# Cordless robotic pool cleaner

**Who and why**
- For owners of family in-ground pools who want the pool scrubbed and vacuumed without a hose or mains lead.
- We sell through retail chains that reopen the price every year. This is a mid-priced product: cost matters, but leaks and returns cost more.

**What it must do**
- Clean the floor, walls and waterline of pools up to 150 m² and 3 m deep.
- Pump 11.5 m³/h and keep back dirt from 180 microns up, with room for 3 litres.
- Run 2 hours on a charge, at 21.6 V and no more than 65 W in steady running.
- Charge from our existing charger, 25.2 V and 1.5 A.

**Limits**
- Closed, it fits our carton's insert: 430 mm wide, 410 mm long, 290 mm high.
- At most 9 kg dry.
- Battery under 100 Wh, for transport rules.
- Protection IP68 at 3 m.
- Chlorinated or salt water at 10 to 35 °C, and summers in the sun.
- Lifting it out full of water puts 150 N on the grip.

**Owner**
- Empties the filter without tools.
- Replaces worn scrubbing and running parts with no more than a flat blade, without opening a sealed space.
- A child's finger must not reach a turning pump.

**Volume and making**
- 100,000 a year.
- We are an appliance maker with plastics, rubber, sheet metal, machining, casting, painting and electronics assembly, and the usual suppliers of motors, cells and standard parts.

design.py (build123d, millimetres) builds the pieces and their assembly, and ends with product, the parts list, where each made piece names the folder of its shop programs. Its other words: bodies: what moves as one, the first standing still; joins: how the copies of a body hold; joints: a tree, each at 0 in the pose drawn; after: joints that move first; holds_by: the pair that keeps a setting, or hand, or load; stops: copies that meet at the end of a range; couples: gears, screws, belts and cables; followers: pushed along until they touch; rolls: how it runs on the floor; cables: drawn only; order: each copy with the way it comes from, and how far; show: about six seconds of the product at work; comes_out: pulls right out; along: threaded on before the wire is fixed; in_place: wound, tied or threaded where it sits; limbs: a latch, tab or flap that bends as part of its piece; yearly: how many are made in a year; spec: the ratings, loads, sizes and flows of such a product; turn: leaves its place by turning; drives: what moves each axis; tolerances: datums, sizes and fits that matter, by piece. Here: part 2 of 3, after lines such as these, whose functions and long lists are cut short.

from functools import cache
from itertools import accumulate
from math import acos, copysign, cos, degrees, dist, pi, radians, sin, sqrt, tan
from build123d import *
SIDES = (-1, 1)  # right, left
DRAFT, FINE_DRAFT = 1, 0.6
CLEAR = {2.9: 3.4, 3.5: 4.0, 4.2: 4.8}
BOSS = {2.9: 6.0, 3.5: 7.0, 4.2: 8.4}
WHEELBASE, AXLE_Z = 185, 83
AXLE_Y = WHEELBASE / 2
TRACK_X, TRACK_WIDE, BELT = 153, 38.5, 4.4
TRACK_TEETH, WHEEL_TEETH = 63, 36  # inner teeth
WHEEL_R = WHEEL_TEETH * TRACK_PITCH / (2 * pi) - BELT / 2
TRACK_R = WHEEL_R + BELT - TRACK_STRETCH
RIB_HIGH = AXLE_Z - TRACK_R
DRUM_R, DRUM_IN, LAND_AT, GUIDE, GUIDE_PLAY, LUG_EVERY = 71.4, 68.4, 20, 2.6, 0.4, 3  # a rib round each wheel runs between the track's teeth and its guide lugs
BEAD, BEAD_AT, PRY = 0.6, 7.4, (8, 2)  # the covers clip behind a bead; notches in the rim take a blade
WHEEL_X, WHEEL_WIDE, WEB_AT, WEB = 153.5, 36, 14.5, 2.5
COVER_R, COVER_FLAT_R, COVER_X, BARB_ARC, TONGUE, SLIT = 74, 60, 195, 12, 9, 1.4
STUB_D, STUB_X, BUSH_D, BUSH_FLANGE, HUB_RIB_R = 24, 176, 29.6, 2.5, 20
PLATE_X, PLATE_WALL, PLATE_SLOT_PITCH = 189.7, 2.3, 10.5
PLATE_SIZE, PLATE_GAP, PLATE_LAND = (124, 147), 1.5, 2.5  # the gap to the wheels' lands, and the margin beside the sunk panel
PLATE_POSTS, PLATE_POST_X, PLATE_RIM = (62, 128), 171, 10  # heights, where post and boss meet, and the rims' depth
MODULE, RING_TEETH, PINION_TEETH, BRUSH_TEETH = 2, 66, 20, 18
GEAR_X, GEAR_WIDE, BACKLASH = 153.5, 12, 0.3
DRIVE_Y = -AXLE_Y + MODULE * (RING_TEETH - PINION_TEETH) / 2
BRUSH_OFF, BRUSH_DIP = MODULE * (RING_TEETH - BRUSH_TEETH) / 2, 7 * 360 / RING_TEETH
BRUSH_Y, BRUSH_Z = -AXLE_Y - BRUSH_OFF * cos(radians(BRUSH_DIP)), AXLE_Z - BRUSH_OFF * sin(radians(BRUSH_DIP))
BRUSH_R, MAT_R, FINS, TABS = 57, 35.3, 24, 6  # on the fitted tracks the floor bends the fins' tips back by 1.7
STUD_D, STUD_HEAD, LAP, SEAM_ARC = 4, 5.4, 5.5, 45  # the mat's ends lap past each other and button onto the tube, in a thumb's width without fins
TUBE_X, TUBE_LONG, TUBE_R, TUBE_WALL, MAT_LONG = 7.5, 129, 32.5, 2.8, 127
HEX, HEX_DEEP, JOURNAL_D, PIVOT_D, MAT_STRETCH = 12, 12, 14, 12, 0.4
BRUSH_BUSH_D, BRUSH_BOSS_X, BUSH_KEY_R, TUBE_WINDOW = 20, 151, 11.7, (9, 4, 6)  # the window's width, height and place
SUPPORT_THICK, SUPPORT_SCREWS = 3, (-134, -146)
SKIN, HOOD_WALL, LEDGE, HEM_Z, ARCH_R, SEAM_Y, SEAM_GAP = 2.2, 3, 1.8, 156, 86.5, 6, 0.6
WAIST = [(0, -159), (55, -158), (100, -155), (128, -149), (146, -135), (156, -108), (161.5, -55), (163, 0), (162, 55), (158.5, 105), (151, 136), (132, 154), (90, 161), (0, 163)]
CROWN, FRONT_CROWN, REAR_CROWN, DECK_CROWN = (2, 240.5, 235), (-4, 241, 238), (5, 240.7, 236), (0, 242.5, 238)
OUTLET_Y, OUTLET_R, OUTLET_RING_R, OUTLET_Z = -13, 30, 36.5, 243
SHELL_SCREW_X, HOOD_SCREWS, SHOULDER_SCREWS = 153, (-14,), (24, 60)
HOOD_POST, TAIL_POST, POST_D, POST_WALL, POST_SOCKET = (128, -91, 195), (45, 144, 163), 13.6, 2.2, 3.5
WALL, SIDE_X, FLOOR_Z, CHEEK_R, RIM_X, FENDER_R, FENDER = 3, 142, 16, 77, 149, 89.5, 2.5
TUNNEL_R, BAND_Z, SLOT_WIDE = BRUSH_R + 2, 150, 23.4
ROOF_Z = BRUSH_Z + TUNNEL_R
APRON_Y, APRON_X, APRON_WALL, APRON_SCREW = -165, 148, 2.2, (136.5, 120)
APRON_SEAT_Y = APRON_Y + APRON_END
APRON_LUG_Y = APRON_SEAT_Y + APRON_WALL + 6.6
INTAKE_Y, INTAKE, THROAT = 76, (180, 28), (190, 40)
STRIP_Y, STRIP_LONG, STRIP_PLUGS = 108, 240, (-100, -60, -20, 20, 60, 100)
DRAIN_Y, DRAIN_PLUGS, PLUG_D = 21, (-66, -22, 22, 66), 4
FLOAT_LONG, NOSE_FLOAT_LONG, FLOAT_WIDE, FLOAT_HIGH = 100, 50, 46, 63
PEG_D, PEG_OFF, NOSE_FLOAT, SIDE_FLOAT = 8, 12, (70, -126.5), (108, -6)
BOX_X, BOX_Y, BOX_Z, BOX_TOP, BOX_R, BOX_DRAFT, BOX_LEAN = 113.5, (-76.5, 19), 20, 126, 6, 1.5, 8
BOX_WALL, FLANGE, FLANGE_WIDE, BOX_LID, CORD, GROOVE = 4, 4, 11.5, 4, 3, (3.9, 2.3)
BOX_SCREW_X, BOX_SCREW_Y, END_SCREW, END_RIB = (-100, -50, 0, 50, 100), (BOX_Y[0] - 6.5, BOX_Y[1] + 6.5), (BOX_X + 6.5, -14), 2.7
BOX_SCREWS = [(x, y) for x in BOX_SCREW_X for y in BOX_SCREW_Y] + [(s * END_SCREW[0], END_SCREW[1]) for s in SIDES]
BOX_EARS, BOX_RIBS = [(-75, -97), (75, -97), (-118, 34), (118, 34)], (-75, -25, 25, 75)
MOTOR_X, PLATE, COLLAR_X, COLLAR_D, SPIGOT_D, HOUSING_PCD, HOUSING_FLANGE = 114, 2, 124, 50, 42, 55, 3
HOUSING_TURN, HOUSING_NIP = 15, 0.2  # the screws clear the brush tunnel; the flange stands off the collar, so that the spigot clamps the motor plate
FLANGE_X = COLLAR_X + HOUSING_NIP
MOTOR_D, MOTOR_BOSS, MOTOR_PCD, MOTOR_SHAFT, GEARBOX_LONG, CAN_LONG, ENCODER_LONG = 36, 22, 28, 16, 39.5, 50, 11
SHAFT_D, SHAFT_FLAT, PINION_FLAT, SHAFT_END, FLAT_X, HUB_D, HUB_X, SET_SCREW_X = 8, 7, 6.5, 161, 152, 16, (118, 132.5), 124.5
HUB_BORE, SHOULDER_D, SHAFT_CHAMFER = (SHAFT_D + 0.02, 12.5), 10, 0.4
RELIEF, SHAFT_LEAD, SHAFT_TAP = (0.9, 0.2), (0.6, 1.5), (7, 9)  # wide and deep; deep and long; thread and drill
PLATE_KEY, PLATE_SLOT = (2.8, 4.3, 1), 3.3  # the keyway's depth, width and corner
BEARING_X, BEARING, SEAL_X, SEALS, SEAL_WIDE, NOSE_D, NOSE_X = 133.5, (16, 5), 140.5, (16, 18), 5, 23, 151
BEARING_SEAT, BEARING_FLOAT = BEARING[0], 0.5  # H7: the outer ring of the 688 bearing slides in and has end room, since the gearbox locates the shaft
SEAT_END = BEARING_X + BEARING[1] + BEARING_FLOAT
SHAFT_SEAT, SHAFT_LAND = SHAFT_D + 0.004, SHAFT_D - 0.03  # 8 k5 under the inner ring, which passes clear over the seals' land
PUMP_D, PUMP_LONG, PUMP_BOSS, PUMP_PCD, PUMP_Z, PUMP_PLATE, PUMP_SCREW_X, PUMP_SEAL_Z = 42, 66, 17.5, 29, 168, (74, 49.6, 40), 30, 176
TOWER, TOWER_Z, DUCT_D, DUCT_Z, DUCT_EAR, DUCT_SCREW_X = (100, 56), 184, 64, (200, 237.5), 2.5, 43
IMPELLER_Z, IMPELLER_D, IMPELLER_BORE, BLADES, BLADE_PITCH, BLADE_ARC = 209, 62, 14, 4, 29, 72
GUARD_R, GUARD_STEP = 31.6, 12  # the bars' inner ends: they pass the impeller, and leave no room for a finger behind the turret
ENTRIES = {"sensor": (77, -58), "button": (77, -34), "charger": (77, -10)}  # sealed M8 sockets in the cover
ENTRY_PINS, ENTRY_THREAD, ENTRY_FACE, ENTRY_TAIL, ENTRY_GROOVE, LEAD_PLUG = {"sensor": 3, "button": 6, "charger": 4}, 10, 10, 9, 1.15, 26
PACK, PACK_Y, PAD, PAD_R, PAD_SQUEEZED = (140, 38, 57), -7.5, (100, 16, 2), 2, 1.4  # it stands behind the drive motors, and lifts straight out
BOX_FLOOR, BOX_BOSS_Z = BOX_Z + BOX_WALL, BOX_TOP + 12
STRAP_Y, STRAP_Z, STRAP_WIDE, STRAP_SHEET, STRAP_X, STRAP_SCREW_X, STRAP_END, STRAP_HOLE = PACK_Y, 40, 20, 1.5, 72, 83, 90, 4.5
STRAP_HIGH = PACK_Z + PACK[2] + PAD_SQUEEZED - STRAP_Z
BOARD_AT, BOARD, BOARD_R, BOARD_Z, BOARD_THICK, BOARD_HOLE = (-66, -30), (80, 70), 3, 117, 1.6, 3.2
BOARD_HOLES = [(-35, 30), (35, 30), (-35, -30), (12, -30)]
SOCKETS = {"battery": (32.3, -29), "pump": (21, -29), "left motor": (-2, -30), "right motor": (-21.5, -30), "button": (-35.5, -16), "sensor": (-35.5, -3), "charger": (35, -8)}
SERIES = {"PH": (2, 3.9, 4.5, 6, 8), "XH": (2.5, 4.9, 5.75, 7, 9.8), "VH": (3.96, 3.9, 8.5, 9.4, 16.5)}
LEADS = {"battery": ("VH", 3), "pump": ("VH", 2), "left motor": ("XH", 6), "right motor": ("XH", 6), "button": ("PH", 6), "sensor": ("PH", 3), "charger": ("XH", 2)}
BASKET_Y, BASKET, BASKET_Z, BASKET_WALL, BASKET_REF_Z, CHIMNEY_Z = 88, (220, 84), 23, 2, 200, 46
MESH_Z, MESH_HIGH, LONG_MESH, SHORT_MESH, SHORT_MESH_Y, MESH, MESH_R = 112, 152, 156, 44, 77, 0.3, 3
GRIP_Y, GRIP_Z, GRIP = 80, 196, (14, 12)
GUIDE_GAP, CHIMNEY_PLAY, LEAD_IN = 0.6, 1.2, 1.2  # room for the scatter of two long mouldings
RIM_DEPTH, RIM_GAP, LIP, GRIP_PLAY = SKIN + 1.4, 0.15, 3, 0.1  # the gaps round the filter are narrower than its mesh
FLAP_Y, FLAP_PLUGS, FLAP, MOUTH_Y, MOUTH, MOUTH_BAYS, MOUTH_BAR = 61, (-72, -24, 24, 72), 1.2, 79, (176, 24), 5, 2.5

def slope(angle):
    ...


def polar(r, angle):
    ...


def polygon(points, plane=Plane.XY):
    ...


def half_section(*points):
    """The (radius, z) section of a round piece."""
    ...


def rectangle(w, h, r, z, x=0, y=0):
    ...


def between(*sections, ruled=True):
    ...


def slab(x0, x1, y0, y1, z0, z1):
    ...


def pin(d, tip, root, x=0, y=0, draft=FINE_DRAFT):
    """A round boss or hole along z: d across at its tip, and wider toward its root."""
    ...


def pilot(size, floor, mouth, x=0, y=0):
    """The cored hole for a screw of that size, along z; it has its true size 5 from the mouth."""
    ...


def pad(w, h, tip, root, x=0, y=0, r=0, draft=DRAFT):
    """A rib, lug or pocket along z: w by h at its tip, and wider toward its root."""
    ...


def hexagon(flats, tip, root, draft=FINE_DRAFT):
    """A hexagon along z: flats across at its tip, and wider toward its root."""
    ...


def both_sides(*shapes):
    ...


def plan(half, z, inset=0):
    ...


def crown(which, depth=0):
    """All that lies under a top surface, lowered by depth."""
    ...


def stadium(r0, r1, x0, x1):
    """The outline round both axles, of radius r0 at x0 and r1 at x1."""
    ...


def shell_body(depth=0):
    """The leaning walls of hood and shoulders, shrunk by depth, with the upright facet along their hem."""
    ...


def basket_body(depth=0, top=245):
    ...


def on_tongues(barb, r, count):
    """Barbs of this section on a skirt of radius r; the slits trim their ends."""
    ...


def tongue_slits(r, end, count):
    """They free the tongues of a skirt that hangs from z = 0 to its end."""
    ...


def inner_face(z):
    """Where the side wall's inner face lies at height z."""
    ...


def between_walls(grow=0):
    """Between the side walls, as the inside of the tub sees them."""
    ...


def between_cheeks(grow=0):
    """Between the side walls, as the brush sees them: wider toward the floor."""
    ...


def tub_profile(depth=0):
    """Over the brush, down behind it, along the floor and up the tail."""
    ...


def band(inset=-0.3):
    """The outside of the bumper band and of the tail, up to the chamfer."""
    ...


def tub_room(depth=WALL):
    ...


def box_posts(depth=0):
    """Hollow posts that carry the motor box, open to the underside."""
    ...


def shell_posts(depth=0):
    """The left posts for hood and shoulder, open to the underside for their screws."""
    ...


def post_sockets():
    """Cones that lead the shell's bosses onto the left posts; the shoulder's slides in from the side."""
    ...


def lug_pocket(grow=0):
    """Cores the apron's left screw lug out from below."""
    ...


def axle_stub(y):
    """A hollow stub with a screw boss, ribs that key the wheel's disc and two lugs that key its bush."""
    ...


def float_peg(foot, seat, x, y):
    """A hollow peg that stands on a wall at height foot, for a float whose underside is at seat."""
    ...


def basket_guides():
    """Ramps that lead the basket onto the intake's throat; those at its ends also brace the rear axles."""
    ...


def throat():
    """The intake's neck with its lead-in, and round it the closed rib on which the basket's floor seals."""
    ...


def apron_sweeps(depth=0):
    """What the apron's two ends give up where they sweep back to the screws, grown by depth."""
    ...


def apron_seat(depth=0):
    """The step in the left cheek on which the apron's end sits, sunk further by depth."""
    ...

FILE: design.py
def make_chassis():
    floor = FLOOR_Z + WALL
    with BuildPart() as cheek:  # the left side wall's outline, and the fender over the track
        add(stadium(CHEEK_R + 0.2, CHEEK_R, 137, RIM_X))
        add(stadium(CHEEK_R - 2.6, CHEEK_R - 2.4, SIDE_X, RIM_X + 1) - apron_seat(2.4), mode=Mode.SUBTRACT)
        add([between_cheeks(), apron_seat()], mode=Mode.SUBTRACT)
        add(between_walls() & slab(0, 200, -200, 0, ROOF_Z + WALL, 200), mode=Mode.SUBTRACT)
    with BuildPart() as fender:
        add(stadium(FENDER_R + FENDER, FENDER_R + FENDER, 137, 170))
        add(stadium(FENDER_R - 0.15, FENDER_R + 0.2, SIDE_X, 171), mode=Mode.SUBTRACT)
        add(shell_body(HOOD_WALL + 0.6), mode=Mode.INTERSECT)
        add(slab(SIDE_X, 200, -200, 200, 140, HEM_Z + 1), mode=Mode.SUBTRACT)
    with BuildPart() as posts:
        add([*box_posts(), *(pin(BOSS[3.5], BOX_TOP, BOX_TOP - 12, *ear) for ear in BOX_EARS), *basket_guides()])
        add(both_sides(*shell_posts(), pad(8, 1.6, 165, 80, HOOD_POST[0] + 8, HOOD_POST[1], draft=FINE_DRAFT) & between_walls(0.5)))
        add(tub_profile(1), mode=Mode.INTERSECT)
    with BuildPart() as chassis:
        add(band())
        add(between(plan(WAIST, BAND_Z, -0.3), plan(WAIST, HEM_Z, 1.7)))
        add(tub_profile(), mode=Mode.INTERSECT)
        add(slab(-SIDE_X, SIDE_X, -200, 200, 0, 200), mode=Mode.INTERSECT)
        add(slab(-139.6, 139.6, APRON_Y + APRON_WALL, BRUSH_Y - 2, ROOF_Z, ROOF_Z + WALL) - apron_sweeps(APRON_WALL))  # shelf behind the apron
        add(both_sides(cheek.part, fender.part))
        add(tub_room() & between_walls(), mode=Mode.SUBTRACT)

        # Outside each wall: axle stubs, the brush's bearing boss and the side plate's posts
        outside, holes = [axle_stub(-AXLE_Y), axle_stub(AXLE_Y)], []
        outside += [pin(BRUSH_BUSH_D + 5.4, BRUSH_BOSS_X, SIDE_X - 1, BRUSH_Y, BRUSH_Z), *(pin(9.4, PLATE_POST_X, SIDE_X - 1, 0, z) for z in PLATE_POSTS)]
        outside += [Pos(BRUSH_Y, BRUSH_Z) * Rot(0, 0, BRUSH_DIP) * pad(1.6, 3, BRUSH_BOSS_X + 1.5, BRUSH_BOSS_X - 1, BUSH_KEY_R)]  # keys the brush's bush
        holes += [pin(BRUSH_BUSH_D, 137, BRUSH_BOSS_X + 1, BRUSH_Y, BRUSH_Z), *(pin(CLEAR[4.2], 137, PLATE_POST_X + 1, 0, z) for z in PLATE_POSTS)]
        holes += [pin(SLOT_WIDE, 137, 145, DRIVE_Y, AXLE_Z, 0), slab(DRIVE_Y - SLOT_WIDE / 2, DRIVE_Y + SLOT_WIDE / 2, AXLE_Z, 180, 137, 145), pad(32, 50, SIDE_X, 170, DRIVE_Y, 165)]
        add(both_sides(*(Plane.YZ * solid for solid in outside)))
        add(both_sides(*(Plane.YZ * solid for solid in holes)), mode=Mode.SUBTRACT)
        slots = [pad(14 + CLEAR[3.5], CLEAR[3.5], 170, 176, SHELL_SCREW_X + 7, y, 1.9, 0) for y in HOOD_SCREWS + SHOULDER_SCREWS]
        add(both_sides(*slots), mode=Mode.SUBTRACT)
        stop = SHELL_SCREW_X - BOSS[3.5] / 2  # ribs on the fender set the shell's bosses across
        add(both_sides(*(Plane.YZ * pad(1.8, 4, stop, 139, y, AXLE_Z + FENDER_R + FENDER + 1) - between_walls() for y in HOOD_SCREWS + SHOULDER_SCREWS)))

        # Lugs for the apron's screws, posts for the motor box, the intake's throat with the basket's seat, pegs for the floats
        lug_x, lug_z = APRON_SCREW
        inside = [pad(6.4, 13, lug_z + 3.4, ROOF_Z + 1, lug_x, APRON_LUG_Y, draft=FINE_DRAFT)]
        inside += [float_peg(ROOF_Z + WALL, ROOF_Z + WALL, NOSE_FLOAT[0] + t * PEG_OFF, NOSE_FLOAT[1]) for t in SIDES]
        add([*both_sides(*inside), *posts.solids(), throat(), *(pad(2, 20, BASKET_Z, floor - 1, rib, INTAKE_Y + 35) for rib in (-80, 0, 80))])
        holes = [lug_pocket(), Plane.XZ * pilot(3.5, -APRON_SEAT_Y - 13.8, -APRON_SEAT_Y - APRON_WALL, lug_x, lug_z), *shell_posts(POST_WALL), *post_sockets()]
        holes = both_sides(*holes) + box_posts(2) + [pilot(3.5, BOX_TOP - 14, BOX_TOP, *ear) for ear in BOX_EARS]
        holes += [pin(CLEAR[3.5], ROOF_Z - 1, ROOF_Z + WALL + 1, 0, screw, 0) for screw in SUPPORT_SCREWS]

        # Through the floor: intake, drain grid, and holes for the plugs of drain flap and floor strip
        holes += [pad(THROAT[0] - 4.4, THROAT[1] - 4.4, floor, BASKET_Z + 10, 0, INTAKE_Y, 2), pad(*INTAKE, floor + 1, FLOOR_Z - 1, 0, INTAKE_Y, 3)]
        holes += [pad(26, 13, floor + 1, FLOOR_Z - 1, 31 * k, DRAIN_Y + 14, 2) for k in range(-2, 3)]
        holes += [pin(PLUG_D + 0.1, FLOOR_Z - 1, floor + 1, plug, row, 0) for row, plugs in ((DRAIN_Y, DRAIN_PLUGS), (STRIP_Y, STRIP_PLUGS)) for plug in plugs]
        add(holes, mode=Mode.SUBTRACT)
    return chassis.part


def apron_profile(depth=0):
    """All that lies behind the apron's face and under its sloping top, less depth."""
    y = APRON_Y + depth
    with BuildSketch(Plane.YZ) as sketch:
        with BuildLine():
            Polyline((-125, 147.5 - 1.15 * depth), (-125, 90), (y, 90), (y, 126.5 - 0.6 * depth))
            ThreePointArc((y, 126.5 - 0.6 * depth), (-148, 138.5 - 1.15 * depth), (-125, 147.5 - 1.15 * depth))
        make_face()
    return Solid.extrude(sketch.sketch.face().moved(Pos(-200, 0, 0)), (400, 0, 0)) - apron_sweeps(depth)


def make_apron():
    with BuildPart() as apron:
        add(apron_profile())
        add(apron_profile(APRON_WALL), mode=Mode.SUBTRACT)
        add(slab(-APRON_X, APRON_X, -200, 0, ROOF_Z, 160), mode=Mode.INTERSECT)
        add(band(-0.6), mode=Mode.SUBTRACT)
        add(both_sides(slab(138, 200, -152, 0, 100, 160)), mode=Mode.SUBTRACT)  # its ends clear the cheeks
        add([Plane.XZ * pin(CLEAR[3.5], -APRON_SEAT_Y - 3, -APRON_SEAT_Y + 1, s * APRON_SCREW[0], APRON_SCREW[1], 0) for s in SIDES], mode=Mode.SUBTRACT)
    return apron.part


# Running gear. These pieces are built along z, which points outward on the robot, with y up


def track_places():
    """Evenly spaced places along the middle of the belt, y outward; a gap lies at its +x end."""
    r = TRACK_R - BELT / 2
    places, half_loop = [], WHEELBASE + pi * r
    for k in range(TRACK_TEETH):
        half, run = divmod(WHEELBASE + pi * r / 2 + (k + 0.5) * 2 * half_loop / TRACK_TEETH, half_loop)
        turn = degrees(max(run - WHEELBASE, 0) / r)
        places.append(Rot(0, 0, 180 * half) * Pos(min(run, WHEELBASE) - AXLE_Y, 0) * Rot(0, 0, -turn) * Pos(0, r))
    return places


def make_track():
    out, tip = BELT / 2, DRUM_R + 0.3 - WHEEL_R - BELT / 2
    guide, gap, teeth_end = WHEEL_X + LAND_AT - TRACK_X, GUIDE / 2 + GUIDE_PLAY, WHEEL_WIDE - PRY[1]
    section = lambda high, z: polygon([(-2, out - 1), (2, out - 1), (0.9, out + high), (-0.9, out + high)], Plane.XY.offset(z))
    rib = between(*(section(RIB_HIGH - less, TRACK_WIDE - short) for less, short in ((0, TRACK_WIDE), (0, 3.5), (0.7, 1.4), (2.4, 0))))
    inner = lambda z0, z1: Solid.extrude(polygon([(-3.7, tip), (3.7, tip), (4.9, 0.6 - out), (-4.9, 0.6 - out)], Plane.XY.offset(z0)).face(), (0, 0, z1 - z0))
    with BuildPart() as track:
        with BuildSketch():
            SlotCenterToCenter(WHEELBASE, 2 * TRACK_R)
            SlotCenterToCenter(WHEELBASE, 2 * (TRACK_R - BELT), mode=Mode.SUBTRACT)
        extrude(amount=TRACK_WIDE)
        with Locations(*track_places()):
            add([rib, inner(0, guide - gap)])  # teeth
        with Locations(*track_places()[::LUG_EVERY]):
            add(inner(guide + gap, teeth_end))
    return track.part


def gear_section(teeth, z, thin=0, inner=False):
    """An involute outline with a tooth on x, each flank set back by thin; inner gives the room inside a ring gear."""
    r = MODULE * teeth / 2
    base = r * cos(radians(20))
    root, tip = (r - 0.8 * MODULE, r + 1.25 * MODULE) if inner else (r - 1.25 * MODULE, r + MODULE)
    involute = lambda at: tan(acos(min(base / at, 1))) - acos(min(base / at, 1))
    play = (BACKLASH if inner else -BACKLASH) / 4 - thin
    half = lambda at: degrees(pi / (2 * teeth) + involute(r) - involute(at) + play / at)
    root, tip, edges = root - thin, tip - thin, []
    spot = lambda at, angle: Vector(*polar(at, angle), z)
    for k in range(teeth):
        mid, after = k * 360 / teeth, (k + 1) * 360 / teeth
        edges.append(Edge.make_three_point_arc(*(spot(at, mid - half(at)) for at in (root, r, tip))))
        edges.append(Edge.make_line(spot(tip, mid - half(tip)), spot(tip, mid + half(tip))))
        edges.append(Edge.make_three_point_arc(*(spot(at, mid + half(at)) for at in (tip, r, root))))
        edges.append(Edge.make_line(spot(root, mid + half(root)), spot(root, after - half(root))))
    return Face(Wire(edges))


def gear_teeth(teeth, z0, z1, inner=False):
    return between(gear_section(teeth, z0, 0, inner), gear_section(teeth, z1, (z1 - z0) * slope(FINE_DRAFT), inner))


def wheel(room):
    """A drum with lands and a guide rib for the track's teeth, a spoked web and a hub; room is the hollow toward the chassis."""
    taper = lambda z: abs(z) * slope(FINE_DRAFT)
    hub0, hub1, web = SIDE_X + BUSH_FLANGE + 0.2 - WHEEL_X, STUB_X - 0.3 - WHEEL_X, WEB_AT + WEB
    bore = lambda z: BUSH_D / 2 + 0.2 + taper(STUB_X - WHEEL_X - z)
    land = lambda z, less: polygon([(DRUM_R - 1, less - 1.2), (WHEEL_R - less, less - 1), (WHEEL_R - less, 1 - less), (DRUM_R - 1, 1.2 - less)], Plane.XY.offset(z))
    with BuildPart() as part:
        mouth, catch, crest = DRUM_IN + 0.2, WHEEL_WIDE - BEAD_AT, WHEEL_R - 0.4
        guide = [(DRUM_R, LAND_AT - GUIDE / 2), (crest - 0.05, LAND_AT - 0.8), (crest, LAND_AT), (crest - 0.05, LAND_AT + 0.8), (DRUM_R, LAND_AT + GUIDE / 2)]
        bead = [(mouth + 0.4, WHEEL_WIDE), (mouth, catch + 2.4), (mouth - BEAD, catch + 0.7), (mouth - BEAD, catch), (mouth, catch - BEAD)]  # its 45 degree back strips off the core
        revolve(half_section((0, 0), (DRUM_R - taper(LAND_AT), 0), *guide, (DRUM_R - taper(WHEEL_WIDE - LAND_AT), WHEEL_WIDE), *bead, (DRUM_IN, web), (0, web)), Axis.Z)
        add(room, mode=Mode.SUBTRACT)
        with PolarLocations(0, WHEEL_TEETH):
            add(between(*(land(z, taper(z - LAND_AT)) for z in (0, LAND_AT, WHEEL_WIDE))))
        with PolarLocations(DRUM_R - 1, 4, 180 / WHEEL_TEETH):
            add(pad(6, PRY[0], WHEEL_WIDE - PRY[1], WHEEL_WIDE + 1), mode=Mode.SUBTRACT)
        with PolarLocations(43, 6):
            add(pad(52.4, 1.6, web + 5, web - 1))
        with PolarLocations(HUB_RIB_R, 3):
            add(pad(4.4, 2.4, hub0, WEB_AT + 1, draft=FINE_DRAFT))
        hub = BUSH_D / 2 + 3.2
        revolve(half_section((0, hub0), (hub, hub0), (hub + taper(WEB_AT - hub0), WEB_AT + 1), (hub, hub1), (0, hub1)), Axis.Z)
        revolve(half_section((0, hub0), (bore(hub0) + 0.6, hub0), (bore(hub0 + 1), hub0 + 1), (bore(hub1), hub1), (0, hub1)), Axis.Z, mode=Mode.SUBTRACT)
        with PolarLocations(44, 6, 30):
            Cylinder(8, 2 * WHEEL_WIDE, mode=Mode.SUBTRACT)
    return part.part


def make_front_wheel():
    return wheel(gear_teeth(RING_TEETH, -0.1, WEB_AT, inner=True))


def make_rear_wheel():
    return wheel(pin(2 * DRUM_IN - 0.6, WEB_AT, -0.1))


def make_wheel_bush():
    long, more = STUB_X - SIDE_X - 0.1, (STUB_X - SIDE_X) * slope(FINE_DRAFT)
    r0, r1 = STUB_D / 2 + 0.08, BUSH_D / 2
    with BuildPart() as bush:
        revolve(half_section((r0 + more + 0.5, 0), (19, 0), (19, BUSH_FLANGE), (r1 + more, BUSH_FLANGE), (r1, long - 0.6), (r1 - 0.5, long), (r0, long), (r0 + more, 0.5)), Axis.Z)
        with Locations((0, 18, 0), (0, -18, 0)):
            Box(4.4, 5.4, 2 * BUSH_FLANGE, mode=Mode.SUBTRACT)
    return bush.part


def make_wheel_disc():
    with BuildPart() as disc:  # its slotted pilot enters the stub
        revolve(half_section((CLEAR[4.2] / 2, 0), (7.6, 0), (7.7, -3), (9.2, -3), (9.7, -2.4), (9.7, 0), (19, 0), (19, 2.5), (CLEAR[4.2] / 2, 2.5)), Axis.Z)
        add([pad(w, h, 0, -4) for w, h in ((22, 1.9), (1.9, 22))], mode=Mode.SUBTRACT)
    return disc.part


def make_wheel_cover():
    high, skirt, end = COVER_X - WHEEL_X - WHEEL_WIDE, DRUM_IN + 0.15 - BEAD, -BEAD_AT - 3
    face = [(0, high), (COVER_FLAT_R, high), (COVER_R - 0.5, 1.5), (COVER_R, 1), (COVER_R, 0)]
    hem = [(skirt, 0), (skirt - 0.11, end + 0.7), (skirt - 0.5, end), (skirt - 1.45, end), (skirt - 1.6, 1.4)]
    barb = half_section((skirt - 0.5, 0.4 - BEAD_AT), (skirt + 0.55, -0.65 - BEAD_AT), (skirt + 0.55, -1.1 - BEAD_AT), (skirt - 0.5, end + 0.1))
    with BuildPart() as cover:
        revolve(half_section(*face, *hem, (COVER_FLAT_R - 0.3, high - 3), (0, high - 3)), Axis.Z)
        add(on_tongues(barb, skirt, 4))  # each lets go with about 30 N
        add(tongue_slits(skirt, end - 1, 4), mode=Mode.SUBTRACT)
    return cover.part


def make_side_plate():
    r = WHEEL_R + PLATE_GAP
    with BuildPart() as rims:  # along both wheels, and three ribs between them
        with Locations((-AXLE_Y, 0), (AXLE_Y, 0)):
            add(pin(2 * r + 3, -PLATE_RIM, 0.5, draft=DRAFT) - pin(2 * r + 0.1, 1, -PLATE_RIM - 1, draft=DRAFT))
        add([pad(2 * AXLE_Y - 2 * sqrt((r + 0.8) ** 2 - y * y), 1.2, -PLATE_RIM, 0.5, 0, y) for y in (*(z - AXLE_Z for z in PLATE_POSTS), -67.5)])
        add(pad(103, 137.6, -PLATE_RIM - 1, 1), mode=Mode.INTERSECT)
    with BuildPart() as plate:
        with BuildSketch():
            Rectangle(*PLATE_SIZE)
            with Locations((-AXLE_Y, 0), (AXLE_Y, 0)):
                Circle(r, mode=Mode.SUBTRACT)
        extrude(amount=PLATE_WALL)
        add(rims.part)
        with BuildSketch(Plane.XY.offset(PLATE_WALL)) as panel:  # the sunk, slotted panel
            with Locations((0, -60)):
                Circle(31)
            with Locations((0, -54)):
                Rectangle(120, 24)
            with Locations((-AXLE_Y, 0), (AXLE_Y, 0)):
                Circle(r + PLATE_LAND, mode=Mode.SUBTRACT)
            with Locations((0, -86)):
                Rectangle(140, 40, mode=Mode.SUBTRACT)
        extrude(amount=-1, mode=Mode.SUBTRACT)
        with BuildSketch(Plane.XY.offset(-1)):
            with GridLocations(PLATE_SLOT_PITCH, 0, 8, 1):
                Rectangle(1.5, 130)
            add(panel.sketch_local, mode=Mode.INTERSECT)
        extrude(amount=PLATE_WALL + 1, mode=Mode.SUBTRACT)
        for z in PLATE_POSTS:
            add(pin(BOSS[4.2] - 0.4, PLATE_POST_X - PLATE_X, 0.5, 0, z - AXLE_Z))
            add(pilot(4.2, 0.3, PLATE_POST_X - PLATE_X, 0, z - AXLE_Z), mode=Mode.SUBTRACT)
    return plate.part


def tube_radius(z):
    return TUBE_R - z * slope(FINE_DRAFT)


def stud_places():
    """A row along the tube's +x side, one to each tab of the mat; z points outward from the tube's axis."""
    return [Plane.YZ * Pos(0, (k + 0.5) * MAT_LONG / TABS) for k in range(TABS)]


def mat_seam():
    """The cut between the mat's two ends, whose tongues take the studs in turn."""
    step, r = MAT_LONG / TABS, (TUBE_R - 3, MAT_R + 1)
    along = [slab(*r, (-1) ** k * LAP - SLIT / 2, (-1) ** k * LAP + SLIT / 2, k * step - SLIT / 2, (k + 1) * step + SLIT / 2) for k in range(TABS)]
    return along + [slab(*r, -LAP, LAP, k * step - SLIT / 2, k * step + SLIT / 2) for k in range(1, TABS)]


def make_brush_mat():
    """Wrapped round the tube and buttoned, so that the owner changes it in place."""
    with BuildPart() as mat:
        with BuildSketch():
            Circle(MAT_R)
            with PolarLocations(0, FINS, SEAM_ARC / 2, 360 - SEAM_ARC, endpoint=True):
                Polygon((MAT_R - 1, -0.8), (BRUSH_R, -0.5), (BRUSH_R, 0.5), (MAT_R - 1, 0.8), align=None)
        extrude(amount=MAT_LONG)
        for k in range(1, TABS):  # the fins are cut into tabs; the cuts open outward for the mould
            z = k * MAT_LONG / TABS
            revolve(half_section((MAT_R + 4, z - 0.55), (BRUSH_R + 1, z - 1.15), (BRUSH_R + 1, z + 1.15), (MAT_R + 4, z + 0.55)), Axis.Z, mode=Mode.SUBTRACT)
        add([pin(2 * tube_radius(MAT_LONG) - MAT_STRETCH, MAT_LONG, 0), *mat_seam()], mode=Mode.SUBTRACT)
        add([place * pin(STUD_D + 0.1, TUBE_R - 3, MAT_R + 1, draft=0) for place in stud_places()], mode=Mode.SUBTRACT)
    return mat.part


def make_brush_tube():
    """Open at its inner end, with two windows for the adapter's barbs; the outer end has a hexagon socket and a screw boss. Its studs take the mat."""
    socket, end, r = TUBE_LONG - HEX_DEEP, TUBE_LONG - TUBE_WALL, STUD_D / 2
    stud = half_section((0, TUBE_R - 4), (r, TUBE_R - 4), (r, MAT_R), (STUD_HEAD / 2, MAT_R), (STUD_HEAD / 2, MAT_R + 0.7), (r - 0.6, MAT_R + 2.2), (0, MAT_R + 2.2))
    with BuildPart() as tube:
        add([pin(2 * tube_radius(TUBE_LONG), TUBE_LONG, 0), *(place * Solid.revolve(stud.face(), 360, Axis.Z) for place in stud_places())])
        add(pin(2 * (tube_radius(end) - TUBE_WALL), end, -1), mode=Mode.SUBTRACT)
        add([pin(HEX + 6, socket - TUBE_WALL, TUBE_LONG - 1), pin(BOSS[4.2], socket - 16, socket - 1)])
        with PolarLocations(19.5, 3, 60):
            add(pad(23, 1.2, end - 7, end + 1, draft=FINE_DRAFT))
        add(Rot(0, 0, 30) * hexagon(HEX + 0.1, socket, TUBE_LONG + 1), mode=Mode.SUBTRACT)
        add(pilot(4.2, socket - 17, socket), mode=Mode.SUBTRACT)
        add([Plane.XZ * pad(*TUBE_WINDOW[:2], s * (TUBE_R - 4), s * (TUBE_R + 1), 0, TUBE_WINDOW[2]) for s in SIDES], mode=Mode.SUBTRACT)
    return tube.part


def make_brush_adapter():
    """Snaps into the tube's inner end, and runs on the centre support's pin; z = 0 is the tube's end."""
    r0, r1, bore = tube_radius(0) - TUBE_WALL - 0.1, tube_radius(10) - TUBE_WALL - 0.1, PIVOT_D / 2 + 0.2
    inner, ledge = SUPPORT_THICK / 2 + 0.6 - TUBE_X, TUBE_WINDOW[2] - TUBE_WINDOW[1] / 2 + 0.2
    barb = half_section((r0 - 1, ledge), (r0 + 0.6, ledge + 0.05), (r0 + 0.6, ledge + 0.7), (r0 - 1, ledge + 5))
    with BuildPart() as adapter:  # all but its flange
        hub = [(bore + 2.5, 0), (bore + 2.3, 14), (bore, 14), (bore + 0.22, inner + 0.5), (bore + 0.7, inner), (bore + 2.5, inner), (bore + 2.6, -2.5)]
        revolve(half_section((37, -2.5), (37, 0), (r0, 0), (r1, 10), (r1 - 0.7, 11), (r1 - 1.7, 11), (r0 - 2.1, 0), *hub), Axis.Z)
        with PolarLocations(0, 2, 82):
            add(Solid.revolve(barb.face(), 16, Axis.Z))
        with PolarLocations(18.5, 3):
            add(pad(21, 1.3, 7, -1))
        with PolarLocations(19, 3, 60):  # the tube floods and drains
            Cylinder(5, 10, mode=Mode.SUBTRACT)
    return adapter.part


def make_brush_support():
    """Along z, with y up and x toward the tail; the origin is on the brush's axis."""
    roof, places = ROOF_Z - BRUSH_Z, [y - BRUSH_Y for y in SUPPORT_SCREWS]
    with BuildPart() as pivot:
        revolve(half_section((0, 0), (PIVOT_D / 2 + 0.23, 0), (PIVOT_D / 2, 21.3), (PIVOT_D / 2 - 0.7, 22), (0, 22)), Axis.Z)
    with BuildPart() as support:
        with BuildSketch():
            Circle(MAT_R)
            Polygon((-26, 20), (10, 20), (places[0] + 3, roof), (places[1] - 3, roof), align=None)
        extrude(amount=SUPPORT_THICK / 2, both=True)
        add([pivot.part, pivot.part.mirror(Plane.XY)])
        add([pin(7, 0, s * 23) for s in SIDES], mode=Mode.SUBTRACT)
        add([Plane.XZ * pin(BOSS[3.5], -roof, 14 - roof, x, 0, 0) for x in places])  # screw bosses
        add([Plane.XZ * pilot(3.5, 12 - roof, -roof, x) for x in places], mode=Mode.SUBTRACT)
    return support.part


def make_brush_bush():
    """Keyed to the chassis's boss, whose end is z = 0; two barbs catch behind the wall."""
    inner, flange = TUBE_X + TUBE_LONG + 0.5 - BRUSH_BOSS_X, GEAR_X - 0.5 - BRUSH_BOSS_X
    r0, r1, bore = BRUSH_BUSH_D / 2 - 0.05, BRUSH_BUSH_D / 2 - 0.05 - inner * slope(FINE_DRAFT), JOURNAL_D / 2 + 0.2
    barb = half_section((r0 - 1, inner + 0.05), (r0 - 0.5, inner + 0.05), (r0 + 0.5, inner + 1.4), (r0 + 0.5, inner + 1.75), (r0 - 1, inner + 1.8))
    with BuildPart() as bush:
        revolve(half_section((bore, inner), (r0 - 0.6, inner), (r0, inner + 0.8), (r1, 0), (12.5, 0), (12.5, flange), (bore + 0.7, flange), (bore + 0.17, flange - 0.6)), Axis.Z)
        with PolarLocations(0, 2, 90 - 2 * BARB_ARC):
            add(Solid.revolve(barb.face(), 4 * BARB_ARC, Axis.Z))
        add(slab(1.1 - BUSH_KEY_R, -14, -1.8, 1.8, -1, flange + 1), mode=Mode.SUBTRACT)
    return bush.part


def make_brush_gear():
    """Its hollow journal runs in the bush and ends in a hexagon."""
    shoulder = TUBE_X + TUBE_LONG - GEAR_X
    with BuildPart() as gear:
        add(gear_teeth(BRUSH_TEETH, 0, GEAR_WIDE))
        add(pin(MODULE * BRUSH_TEETH - 10.4, 3, GEAR_WIDE + 1), mode=Mode.SUBTRACT)
        add([pin(JOURNAL_D, shoulder + 0.2, 1), hexagon(HEX, shoulder - HEX_DEEP, shoulder + 0.5)])
        add(pin(8.8, shoulder - HEX_DEEP + 2.5, 4), mode=Mode.SUBTRACT)
        add(pin(CLEAR[4.2], shoulder - HEX_DEEP - 1, shoulder, draft=0), mode=Mode.SUBTRACT)
    return gear.part


def flatted(d, flat, floor, mouth):
    """A bore with a flat toward +x, true to size at its floor."""
    return pin(d, floor, mouth) & pad(2 * flat, 2 * d, floor, mouth, -d / 2, draft=FINE_DRAFT)


def make_pinion():
    """The shaft's end bears on its web."""
    web, hub = SHAFT_END - GEAR_X, FLAT_X + 0.2 - GEAR_X
    with BuildPart() as pinion:
        add(gear_teeth(PINION_TEETH, 0, GEAR_WIDE))
        add([pin(MODULE * PINION_TEETH - 10.6, web, -1), pin(MODULE * PINION_TEETH - 10.6, web + 2.5, GEAR_WIDE + 1)], mode=Mode.SUBTRACT)
        add(pin(HUB_D, hub, web + 1))
        with PolarLocations(10.7, 4, 45):
            add(pad(9, 1.4, 1, web + 1))
        add([flatted(SHAFT_D + 0.02, PINION_FLAT + 0.02, web, hub - 1), pin(3.4, web - 1, GEAR_WIDE, draft=0)], mode=Mode.SUBTRACT)
    return pinion.part


def make_gear_plate():
    """Slides down the side wall's slot onto the seal housing; z = 0 is the wall's outer face."""
    wide, top, back = SLOT_WIDE - 0.4, FENDER_R + FENDER, inner_face(AXLE_Z + 45) - 0.1 - SIDE_X
    with BuildPart() as plate:
        add(slab(-wide / 2, wide / 2, 4, top, back, 0.1))
        add(pin(NOSE_D + 0.6, -4, 1, draft=0), mode=Mode.SUBTRACT)
        for s in SIDES:  # tabs, in turn outside and inside the wall
            add([slab(s * (wide / 2 - 2), s * 15.7, y, y + 12, 0.1, 2) for y in (22, 60)])
            add(slab(s * (wide / 2 - 2), s * 15.7, 45, 57, back - 1.9, back))
        add(pad(31.2, 2.3, RIM_X - SIDE_X, 0.1, 0, CHEEK_R - 1.2, draft=FINE_DRAFT))  # its share of rim and fender
        add(pad(31, FENDER - 0.3, 15, 0.1, 0, top - FENDER / 2, draft=FINE_DRAFT))
    return plate.part


# Motor box


def box_outline(z, inset=0):
    """The box's plan at height z; its front leans more than its other walls, to clear the brush tunnel."""
    taper, lean = (BOX_TOP - z) * slope(BOX_DRAFT) + inset, (BOX_TOP - z) * slope(BOX_LEAN) + inset
    front, rear = BOX_Y[0] + lean, BOX_Y[1] - taper
    return rectangle(2 * (BOX_X - taper), rear - front, BOX_R - inset, z, 0, (front + rear) / 2)


def box_body(depth=0, top=BOX_TOP):
    return between(box_outline(BOX_Z + depth, depth), box_outline(top, depth))


def box_rim(inset, tip, root, draft=DRAFT):
    """The outline of the box's mouth, set in by inset at height tip, and wider toward root."""
    return between(*(Pos(0, 0, z - BOX_TOP) * box_outline(BOX_TOP, inset - abs(z - tip) * slope(draft)) for z in (tip, root)))


def collar_bore():
    """What the left slide forms inside the collar, along x."""
    with BuildPart() as bore:
        r, ring = SPIGOT_D / 2 + 0.1, SPIGOT_D / 2 + 1.55
        revolve(half_section((0, 106.5), (MOTOR_D / 2 + 0.45, 106.5), (MOTOR_D / 2 + 0.55, MOTOR_X), (r, MOTOR_X), (r + 0.08, COLLAR_X - 2.7), (ring, COLLAR_X - 2.7), (ring, COLLAR_X + 1), (0, COLLAR_X + 1)), Axis.Z)
        with PolarLocations(SPIGOT_D / 2, 2, 90):  # keys for the motor plate
            add(slab(-2, 2, -2, 2, MOTOR_X, MOTOR_X + PLATE - 0.1), mode=Mode.SUBTRACT)
        with PolarLocations(HOUSING_PCD / 2, 4, 45 + HOUSING_TURN):
            add(pilot(3.5, COLLAR_X - 11, COLLAR_X))
    return Plane.YZ * Pos(DRIVE_Y, AXLE_Z) * bore.part

def make_motor_box():
    floor, under = BOX_FLOOR, BOX_TOP - FLANGE
    with BuildPart() as collar:
        add(pin(COLLAR_D - 0.4, COLLAR_X, 105))
        with PolarLocations(HOUSING_PCD / 2, 4, 45 + HOUSING_TURN):
            add(pin(BOSS[3.5], COLLAR_X, 105))
    with BuildPart() as box:
        add([box_body(), box_rim(-FLANGE_WIDE, under, BOX_TOP)])
        add(both_sides(Plane.YZ * Pos(DRIVE_Y, AXLE_Z) * collar.part))
        for x in BOX_RIBS:  # stiffen the long walls against the water
            add(between(rectangle(1.2, 4, 0, 32, x, BOX_Y[1] - 2), rectangle(3.1, 11, 0, under + 1, x, BOX_Y[1] + 4)))
            add(between(rectangle(1.6, 3, 0, 80, x, BOX_Y[0] + 7), rectangle(2.6, 11, 0, under + 1, x, BOX_Y[0] - 4)))
        add(box_body(BOX_WALL, BOX_TOP + 1), mode=Mode.SUBTRACT)
        add(both_sides(collar_bore()), mode=Mode.SUBTRACT)
        add(box_rim(-0.5 - GROOVE[0] / 2, BOX_TOP - GROOVE[1], BOX_TOP + 1, 0) - box_rim(GROOVE[0] / 2 - 0.5, under, BOX_TOP + 2, 0), mode=Mode.SUBTRACT)
        add([pin(CLEAR[3.5], under - 1, BOX_TOP + 1, x, y, 0) for x, y in BOX_SCREWS], mode=Mode.SUBTRACT)

        # The battery's cradle
        add([pin(BOSS[3.5], STRAP_Z, floor - 1, s * STRAP_SCREW_X, STRAP_Y) for s in SIDES])
        add([pad(8, 1.8, floor + 9, floor - 1, s * (PACK[0] / 2 + 4.3), PACK_Y + t * 13) for s in SIDES for t in SIDES])
        add([pad(1.8, 3.4, floor + 9, floor - 1, s * 12, PACK_Y + t * (PACK[1] / 2 + 2)) for s in SIDES for t in SIDES])
        add([pilot(3.5, floor + 1, STRAP_Z, s * STRAP_SCREW_X, STRAP_Y) for s in SIDES], mode=Mode.SUBTRACT)
    return box.part


def make_box_gasket():
    with BuildPart() as gasket:
        path = (Pos(0, 0, -BOX_TOP) * box_outline(BOX_TOP, -0.5)).wire()
        with BuildSketch(Plane(path @ 0, z_dir=path % 0)):
            Circle(CORD / 2)
        sweep(path=path)
    return gasket.part


def tower(depth=0):
    """The turret on the cover that houses the pump motor, shrunk by depth."""
    return pad(TOWER[0] - 2 * depth, TOWER[1] - 2 * depth, TOWER_Z - depth, BOX_TOP + 1 - 2 * bool(depth), 0, OUTLET_Y, 12 - depth)


def on_board(x, y):
    """Where a point of the upturned board lies in plan."""
    return BOARD_AT[0] + x, BOARD_AT[1] - y


def seal_seats(z):
    """The (radius, z) outline of two seats from z up, each with a shoulder and a lead-in; the outer seal is the larger."""
    (r0, r1), step = (d / 2 for d in SEALS), z + SEAL_WIDE
    return [(r0 - 0.03, z), (r0 + 0.02, step - 0.3), (r0 + 0.2, step), (r1 - 0.03, step), (r1 + 0.02, step + SEAL_WIDE), (r1 + 0.3, step + SEAL_WIDE + 0.5), (0, step + SEAL_WIDE + 0.5)]


def end_rib():
    """From boss to boss on the cover's left end: it keeps the gasket squeezed over the motor's collar, where no screw has room."""
    corner, end = Vector(BOX_SCREW_X[-1], BOX_SCREW_Y[0]), Vector(END_SCREW)
    return Plane((corner + end) / 2, end - corner) * pad((end - corner).length, END_RIB, BOX_BOSS_Z, BOX_TOP + BOX_LID - 1)


def make_box_cover():
    top, roof, seat = BOX_TOP + BOX_LID, TOWER_Z - WALL, PUMP_Z + PLATE
    seals = PUMP_SEAL_Z + 2 * SEAL_WIDE + 0.5
    with BuildPart() as cover:
        add([box_rim(-FLANGE_WIDE, top, BOX_TOP), tower()])
        add([pad(11, 22, top, BOX_TOP, x, y + (5.5 if y < 0 else -5.5), 5) for x, y in BOX_EARS])
        add([pin(BOSS[3.5], BOX_BOSS_Z, top - 1, x, y) for x, y in BOX_SCREWS])
        add(both_sides(*(float_peg(top, BOX_BOSS_Z, SIDE_FLOAT[0], SIDE_FLOAT[1] + t * PEG_OFF) for t in SIDES)))
        add(box_rim(BOX_WALL + 0.3, BOX_TOP - 3, BOX_TOP + 1) - box_rim(BOX_WALL + 1.8, BOX_TOP + 2, BOX_TOP - 4, 0))  # lip that centres it
        add([pad(1.8, 44, top + 6, top - 1, x, -58) for x in (-25, 25)])
        add([pad(1.8, 92, top + 6, top - 1, x, -30) for x in (-88, -66)])
        add(both_sides(end_rib()))
        add(tower(WALL), mode=Mode.SUBTRACT)

        # Seal seat and motor pilot, and bosses for pump plate, duct and board
        add([pin(SEALS[0] + 6, seat + 0.5, roof + 1, 0, OUTLET_Y), pin(SEALS[1] + 6, seals, roof + 1, 0, OUTLET_Y)])
        add([pin(BOSS[3.5], z, roof + 1, s * x, OUTLET_Y) for s in SIDES for x, z in ((PUMP_SCREW_X, seat), (DUCT_SCREW_X, DUCT_Z[0]))])
        add([pin(BOSS[2.9], BOARD_Z + BOARD_THICK, BOX_TOP + 1, *on_board(*hole)) for hole in BOARD_HOLES])
        r = PUMP_BOSS / 2 + 0.05
        bore = half_section((0, seat), (r + 0.8, seat), (r, seat + 0.9), (r, PUMP_SEAL_Z - 2), (5, PUMP_SEAL_Z - 2), (5, PUMP_SEAL_Z), *seal_seats(PUMP_SEAL_Z))
        with Locations((0, OUTLET_Y)):
            add(Solid.revolve(bore.face(), 360, Axis.Z), mode=Mode.SUBTRACT)
        add([pilot(3.5, BOX_TOP + 10, BOX_TOP, x, y) for x, y in BOX_SCREWS], mode=Mode.SUBTRACT)
        add([pilot(3.5, floor, mouth, s * x, OUTLET_Y) for s in SIDES for x, floor, mouth in ((PUMP_SCREW_X, seat + 12, seat), (DUCT_SCREW_X, TOWER_Z, DUCT_Z[0]))], mode=Mode.SUBTRACT)
        add([pilot(2.9, BOX_TOP + 1.2, BOARD_Z + BOARD_THICK, *on_board(*hole)) for hole in BOARD_HOLES], mode=Mode.SUBTRACT)
        add([pin(CLEAR[3.5], BOX_TOP - 1, top + 1, x, y, 0) for x, y in BOX_EARS], mode=Mode.SUBTRACT)
        add([pin(ENTRY_THREAD + 0.2, BOX_TOP - 1, top + 1, x, y, 0) for x, y in ENTRIES.values()], mode=Mode.SUBTRACT)
    return cover.part


def make_motor_plate():
    with BuildPart() as plate:
        with BuildSketch():
            Circle(SPIGOT_D / 2)
            Circle(MOTOR_BOSS / 2 + 0.05, mode=Mode.SUBTRACT)
            with PolarLocations(MOTOR_PCD / 2 - 2, 4, 45):  # the screw holes open into the bore: a web there would tear
                SlotCenterToCenter(4, PLATE_SLOT, mode=Mode.SUBTRACT)
            with PolarLocations(SPIGOT_D / 2, 2, 90):
                RectangleRounded(2 * PLATE_KEY[0], *PLATE_KEY[1:], mode=Mode.SUBTRACT)
        extrude(amount=PLATE)
    return plate.part


def pump_plate_holes():
    """Diameter, x and y of the holes for the motor's boss, for its screws and for the plate's own."""
    return [(PUMP_BOSS + 0.2, 0, 0), *((3.4, *polar(PUMP_PCD / 2, angle)) for angle in range(45, 360, 90)), *((CLEAR[3.5] + 0.2, s * PUMP_SCREW_X, 0) for s in SIDES)]


def make_pump_plate():
    (long, wide, leg), t = PUMP_PLATE, PLATE
    spread = leg * slope(DRAFT)
    foot = Vector(wide / 2 + spread, t - leg)
    half = [(wide / 2, t), foot, foot - Vector(polar(t, DRAFT)), (wide / 2 - t * (1 / cos(radians(DRAFT)) - slope(DRAFT)), 0)]
    half = [tuple(Vector(point))[:2] for point in half]
    with BuildPart() as plate:
        with BuildSketch(Plane.YZ) as section:
            Polygon(*half, *((-y, z) for y, z in reversed(half)), align=None)
            fillet(section.vertices().group_by(Axis.Y)[-2], t)
            fillet(section.vertices().group_by(Axis.Y)[-1], 2 * t)
        extrude(amount=long / 2, both=True)
        add([pin(d, -1, t + 1, x, y, 0) for d, x, y in pump_plate_holes()], mode=Mode.SUBTRACT)
    return plate.part


def make_output_shaft():
    """z is the distance from the robot's middle; the flat and the set screw face +x."""
    r, hub, bore, c, (z0, z1) = SHAFT_D / 2, HUB_D / 2, HUB_BORE[0] / 2, SHAFT_CHAMFER, HUB_X
    seat, land = SHAFT_SEAT / 2, SHAFT_LAND / 2
    socket = [(0, z0 + HUB_BORE[1]), (bore, z0 + HUB_BORE[1]), (bore, z0 + c), (bore + c, z0)]
    collar = [(hub - c, z0), (hub, z0 + c), (hub, z1 - c), (hub - c, z1), (SHOULDER_D / 2, z1), (SHOULDER_D / 2, BEARING_X)]
    relief = [(r - RELIEF[1], BEARING_X), (r - RELIEF[1], BEARING_X + RELIEF[0])]
    journal = [(seat, BEARING_X + RELIEF[0]), (seat, SEAT_END), (land, SEAT_END), (land, SHAFT_END - SHAFT_LEAD[1])]
    with BuildPart() as shaft:
        revolve(half_section(*socket, *collar, *relief, *journal, (r - SHAFT_LEAD[0], SHAFT_END), (0, SHAFT_END)), Axis.Z)
        add(slab(PINION_FLAT - r, hub, -hub, hub, FLAT_X, SHAFT_END), mode=Mode.SUBTRACT)
        add([pin(d, SHAFT_END - deep, SHAFT_END, draft=0) for d, deep in zip((3, 2.5), SHAFT_TAP)], mode=Mode.SUBTRACT)  # M3
        add(Plane.YZ * pin(4, 0, hub + 1, 0, SET_SCREW_X, 0), mode=Mode.SUBTRACT)  # M4
    return shaft.part


def make_seal_housing():
    """z is the distance from the robot's middle. Its spigot takes the O-ring and clamps the motor plate, its nose a bearing and two seals."""
    start, face, r, nose = MOTOR_X + PLATE, FLANGE_X + HOUSING_FLANGE, SPIGOT_D / 2, NOSE_D / 2
    bearing, lip = BEARING_SEAT / 2, SEAT_END
    with BuildPart() as housing:
        with BuildSketch(Plane.XY.offset(FLANGE_X)):
            Circle(COLLAR_D / 2)
            with PolarLocations(HOUSING_PCD / 2, 4, 45):
                Circle(4.5)
                Circle(CLEAR[3.5] / 2, mode=Mode.SUBTRACT)
        extrude(amount=HOUSING_FLANGE)
        revolve(half_section((0, start), (r - 0.7, start), (r - 0.06, start + 1.2), (r, FLANGE_X), (nose + 0.3, face), (nose, NOSE_X), (0, NOSE_X)), Axis.Z)
        inside = [(r - 2.6, start), (r - 2.75, FLANGE_X), (bearing + 0.9, FLANGE_X), (bearing + 0.6, BEARING_X - 1), (bearing, BEARING_X - 0.3), (bearing, lip), (6.8, lip)]
        revolve(half_section((0, start), *inside, (6.8, SEAL_X), *seal_seats(SEAL_X)), Axis.Z, mode=Mode.SUBTRACT)
    return housing.part


def blade_section(angle, low, high, r0=6.5, r1=IMPELLER_D / 2):
    """The upright section of a blade at that angle: low and high are (at the root, at the tip), from its middle surface."""
    plane = Plane((0, 0, IMPELLER_BORE / 2 + BLADE_PITCH * angle / 360), (*polar(1, angle), 0), (*polar(1, angle - 90), 0))
    return polygon([(r0, low[0]), (r1, low[1]), (r1, high[1]), (r0, high[0])], plane)


def make_impeller():
    """A right-hand screw: turned clockwise, seen from above, it drives 11.5 cubic metres an hour up against 3 kPa at 2730 rpm.
    It takes 0.072 N m and the two seals 0.02, together 84 % of the motor's rating."""
    middle, top = IMPELLER_BORE / 2, IMPELLER_BORE + 2.5
    with BuildPart() as impeller:
        revolve(half_section((0, 0), (6.9, 0), (7.2, middle), (6.9, top - 1.5), (5.4, top), (0, top)), Axis.Z)
        blade = between(*(blade_section(BLADE_ARC * k / 4, (-1.5 * fat, -0.8 * fat), (1.5 * fat, 0.8 * fat)) for k, fat in zip(range(-2, 3), (0.65, 0.92, 1, 0.92, 0.65))), ruled=False)
        with PolarLocations(0, BLADES):
            add(blade)
        add([flatted(SHAFT_D + 0.02, SHAFT_FLAT + 0.02, IMPELLER_BORE, -1), pin(3.4, IMPELLER_BORE - 1, top + 1, draft=0)], mode=Mode.SUBTRACT)
    return impeller.part


def make_pump_duct():
    high, r = DUCT_Z[1] - DUCT_Z[0], DUCT_D / 2
    with BuildPart() as duct:
        with BuildSketch():
            Circle(GUARD_R + 7)
            with Locations((0, -r - 27)):
                Rectangle(4 * r, 2 * r, mode=Mode.SUBTRACT)
            RectangleRounded(2 * DUCT_SCREW_X + 12, 16, 5)
            with PolarLocations(DUCT_SCREW_X, 2):
                Circle(CLEAR[3.5] / 2, mode=Mode.SUBTRACT)
        extrude(amount=DUCT_EAR)
        add(pin(DUCT_D + 3.2, high, 0))
        add([pad(5, 1.4, 14, 1, s * (r + 3), y) for s in SIDES for y in (-6, 6)])
        revolve(half_section((0, 0), (r + 1.2, 0), (r, 2), (r + 0.45, high - 1.6), (r + 0.9, high), (0, high)), Axis.Z, mode=Mode.SUBTRACT)  # its core leaves upward, away from the bars
        for long, bars, first in ((6, 23, -42), (2, 7, 234)):  # bars keep fingers out; the hand well in front leaves room for short ones only
            with PolarLocations(GUARD_R + long / 2, bars, first, bars * GUARD_STEP):
                add(pad(long, 2.2, TOWER_Z + 0.7 - DUCT_Z[0], DUCT_EAR - 0.1, draft=FINE_DRAFT))
    return duct.part


def make_battery_strap():
    """z = 0 is the underside of its feet."""
    t, leg = STRAP_SHEET, STRAP_X + STRAP_SHEET
    half = [(STRAP_X, STRAP_HIGH), (STRAP_X, 0), (STRAP_END, 0), (STRAP_END, t), (leg, t), (leg, STRAP_HIGH + t)]
    with BuildPart() as strap:
        with BuildSketch(Plane.XZ) as section:
            Polygon(*half, *((-x, z) for x, z in reversed(half)), align=None)
            corners = lambda *spots: [v for v in section.vertices() if (round(abs(v.X), 3), round(v.Y, 3)) in [(round(x, 3), round(z, 3)) for x, z in spots]]
            fillet(corners(half[0], half[4]), t)
            fillet(corners(half[1], half[5]), 2 * t)
        extrude(amount=STRAP_WIDE / 2, both=True)
        with PolarLocations(STRAP_SCREW_X, 2):
            Cylinder(STRAP_HOLE / 2, 3 * t, mode=Mode.SUBTRACT)
    return strap.part


def make_battery_pad():
    with BuildPart() as part:
        with BuildSketch():
            RectangleRounded(PAD[0], PAD[1], PAD_R)
        extrude(amount=PAD[2])
    return part.part


def make_main_board():
    with BuildPart() as board:
        with BuildSketch():
            RectangleRounded(*BOARD, BOARD_R)
            with Locations(*BOARD_HOLES):
                Circle(BOARD_HOLE / 2, mode=Mode.SUBTRACT)
            for lead in ("battery", "pump"):  # holes for the posts of the two large headers
                with Locations(SOCKETS[lead]), GridLocations(SERIES["VH"][0], 0, LEADS[lead][1], 1):
                    Circle(0.85, mode=Mode.SUBTRACT)
        extrude(amount=BOARD_THICK)
    return board.part




def basket_walls():
    """For each mesh panel, the plane of its wall's inner face, z outward, and its width: front, rear, right, left."""
    out, lean = (MESH_Z - BASKET_REF_Z) * slope(FINE_DRAFT) - BASKET_WALL, -slope(FINE_DRAFT)
    long = [(Plane((0, BASKET_Y + s * (BASKET[1] / 2 + out), MESH_Z), (-s, 0, 0), (0, s, lean)), LONG_MESH) for s in SIDES]
    return long + [(Plane((s * (BASKET[0] / 2 + out), SHORT_MESH_Y, MESH_Z), (0, s, 0), (s, 0, lean)), SHORT_MESH) for s in SIDES]


def basket_windows():
    """Each wall's windows, and the holes for the grip."""
    windows = []
    for plane, wide in basket_walls():
        columns = round(wide / 40)
        w, h = (wide - 4) / columns, (MESH_HIGH - 4) / 3
        windows += [plane * place * pad(w - 5, h - 5, -0.5, BASKET_WALL + 0.5, r=2, draft=3) for place in GridLocations(w, h, columns, 3).local_locations]
    return windows + [pad(7, GRIP[0] + 2 * GRIP_PLAY, GRIP_Z + GRIP[1] + GRIP_PLAY, GRIP_Z - GRIP_PLAY, s * 108.5, GRIP_Y) for s in SIDES]


def chimney(depth=0):
    """It slips over the chassis's throat, and keeps the dirt from falling back."""
    long, wide = (size + 2 * (BASKET_WALL - depth) for size in THROAT)
    return pad(long + CHIMNEY_PLAY, wide + CHIMNEY_PLAY / 2, CHIMNEY_Z - depth, BASKET_Z + 1 - 2 * bool(depth), 0, INTAKE_Y, 6 - depth)


def basket_meshes():
    """The four cloths as they lie on the mould's core, flush with the walls' inner faces."""
    return [plane * mesh_panel(wide) for plane, wide in basket_walls()]


def make_filter_basket():
    bay, long, wide = (MOUTH[0] + MOUTH_BAR) / MOUTH_BAYS, THROAT[0] + CHIMNEY_PLAY, THROAT[1] + CHIMNEY_PLAY / 2
    with BuildPart() as basket:
        add(basket_body())
        add(basket_body(BASKET_WALL, 250), mode=Mode.SUBTRACT)
        add(crown(CROWN, RIM_DEPTH), mode=Mode.INTERSECT)
        add(chimney())
        add([chimney(BASKET_WALL), *basket_windows()], mode=Mode.SUBTRACT)
        add(basket_meshes(), mode=Mode.SUBTRACT)
        add(between(*(rectangle(long + 2 * more, wide + 2 * more, 4 + more, z, 0, INTAKE_Y) for more, z in ((LEAD_IN + 0.4, BASKET_Z), (0, BASKET_Z + 2)))), mode=Mode.SUBTRACT)
        with Locations((0, MOUTH_Y)), GridLocations(bay, 0, MOUTH_BAYS, 1):  # the bars between them carry the flap when the robot is lifted out full
            add(pad(bay - MOUTH_BAR, MOUTH[1], CHIMNEY_Z + 1, CHIMNEY_Z - 3, r=3), mode=Mode.SUBTRACT)
        add([pin(PLUG_D + 0.1, CHIMNEY_Z - 3, CHIMNEY_Z + 1, x, FLAP_Y, 0) for x in FLAP_PLUGS], mode=Mode.SUBTRACT)
    return basket.part


def mesh_panel(wide):
    """Woven, with openings of 180 microns."""
    with BuildPart() as panel:
        with BuildSketch():
            RectangleRounded(wide, MESH_HIGH, MESH_R)
        extrude(amount=MESH)
    return panel.part


def make_long_mesh():
    return mesh_panel(LONG_MESH)


def make_short_mesh():
    return mesh_panel(SHORT_MESH)


def make_basket_grip():
    """A channel along x, whose shut ends plug the holes in the basket's walls; it is pushed through until its arrowhead catches. z = 0 is its underside."""
    end, (wide, high) = BASKET[0] / 2 + 0.3, GRIP
    arrow = [(-end - 8, 2.4), (-end, wide / 2 + 0.95), (-end, wide / 2 - 0.45), (-end - 5.8, 2.2), (-end - 5.8, 1), (-end + 3, 1)]
    with BuildPart() as grip:
        add([pad(2 * end - 0.4, wide, high, 0, 1.1, 0), pad(2, wide + 5, high, 0, end + 1.05, 0)])
        add(pad(2 * end - 5, wide - 3.6, high - 2, -1, 1.4, 0), mode=Mode.SUBTRACT)
        extrude(polygon([*arrow, *((x, -y) for x, y in reversed(arrow))]), 3, dir=(0, 0, 1))
    return grip.part


def pull_plugs(places, through):
    """Rubber plugs along +z at these x, whose heads are pulled through a wall."""
    r = PLUG_D / 2
    section = half_section((0, -0.5), (r, -0.5), (r, through), (r + 0.6, through), (r + 0.6, through + 0.6), (r - 1, through + 3), (0, through + 3))
    return [Pos(x, 0) * Solid.revolve(section.face(), 360, Axis.Z) for x in places]


def flap(long, wide, places, through):
    """A leaf under z = 0 that bends beside its row of plugs."""
    with BuildPart() as leaf:
        add(pad(long, wide, -FLAP, 0, 0, wide / 2 - 4, 3, 0))
        add(pull_plugs(places, through))
    return leaf.part


def make_intake_flap():
    return flap(MOUTH[0] + 10, 40, FLAP_PLUGS, BASKET_WALL)


def make_drain_flap():
    return flap(160, 29, DRAIN_PLUGS, WALL)


def make_floor_strip():
    """Hangs behind the intake and sweeps the floor; z = 0 is the chassis's underside."""
    with BuildPart() as strip:
        extrude(polygon([(-5, 0), (-5, -2), (5.8, -2), (6.4, 1 - FLOOR_Z), (7.6, 1 - FLOOR_Z), (8.2, 0)], Plane.YZ), STRIP_LONG / 2, both=True)
        with GridLocations(STRIP_LONG / 8, 0, 7, 1):
            add(pad(1.4, 6, -4, -FLOOR_Z, 0, 7), mode=Mode.SUBTRACT)
        add(pull_plugs(STRIP_PLUGS, WALL))
    return strip.part


def foam_block(long):
    """Closed-cell foam, pushed onto two pegs; z = 0 is its underside."""
    with BuildPart() as block:
        add(pad(long - 2, FLOAT_WIDE - 2, FLOAT_HIGH, 0, r=16))
        fillet(block.edges().group_by(Axis.Z)[-1], 15)
        with GridLocations(2 * PEG_OFF, 0, 2, 1):
            add(pin(PEG_D - 0.4, 22, -1), mode=Mode.SUBTRACT)
    return block.part


def make_float():
    return foam_block(FLOAT_LONG)


def make_nose_float():
    return foam_block(NOSE_FLOAT_LONG)


# Bought parts


def screw(d, long, head, high, point, tip):
    """A pan head screw with a cross recess, and a slot for a flat blade."""
    with BuildPart() as part:
        revolve(half_section((0, -long), (tip / 2, -long), (d / 2, point - long), (d / 2, 0), (head / 2, 0), (head / 2, 0.55 * high), (0.32 * head, high), (0, high)), Axis.Z)
        with PolarLocations(0, 2, 0, 180):
            add(between(rectangle(0.25 * head, 0.13 * head, 0, 0.45 * high), rectangle(0.58 * head, 0.15 * head, 0, high + 0.1)), mode=Mode.SUBTRACT)
        add(slab(-head, head, -0.15 * d, 0.15 * d, 0.65 * high, high + 1), mode=Mode.SUBTRACT)
    return part.part


def make_tapping_screw(d, long):
    return screw(d, long, 1.9 * d, 0.83 * d, 0.8 * d, 0.2 * d)


def make_machine_screw():
    return screw(3, 8, 5.6, 2.4, 0.36, 2.3)


def make_set_screw():
    with BuildPart() as part:
        revolve(half_section((0, -5), (1.55, -5), (2, -4.52), (2, 0), (0, 0)), Axis.Z)
        add(hexagon(2, -1.95, 1, 0), mode=Mode.SUBTRACT)
    return part.part


def ring(bore, outside, high):
    with BuildPart() as part:
        revolve(half_section((bore / 2, 0), (outside / 2, 0), (outside / 2, high), (bore / 2, high)), Axis.Z)
    return part.part


def nut(d, flats, high):
    with BuildPart() as part:
        add(hexagon(flats, -high, 0, 0))
        add(pin(d, 1, -high - 1, draft=0), mode=Mode.SUBTRACT)
    return part.part


def make_o_ring(bore, cord):
    with BuildPart() as part:
        Torus((bore + cord) / 2, cord / 2)
    return part.part
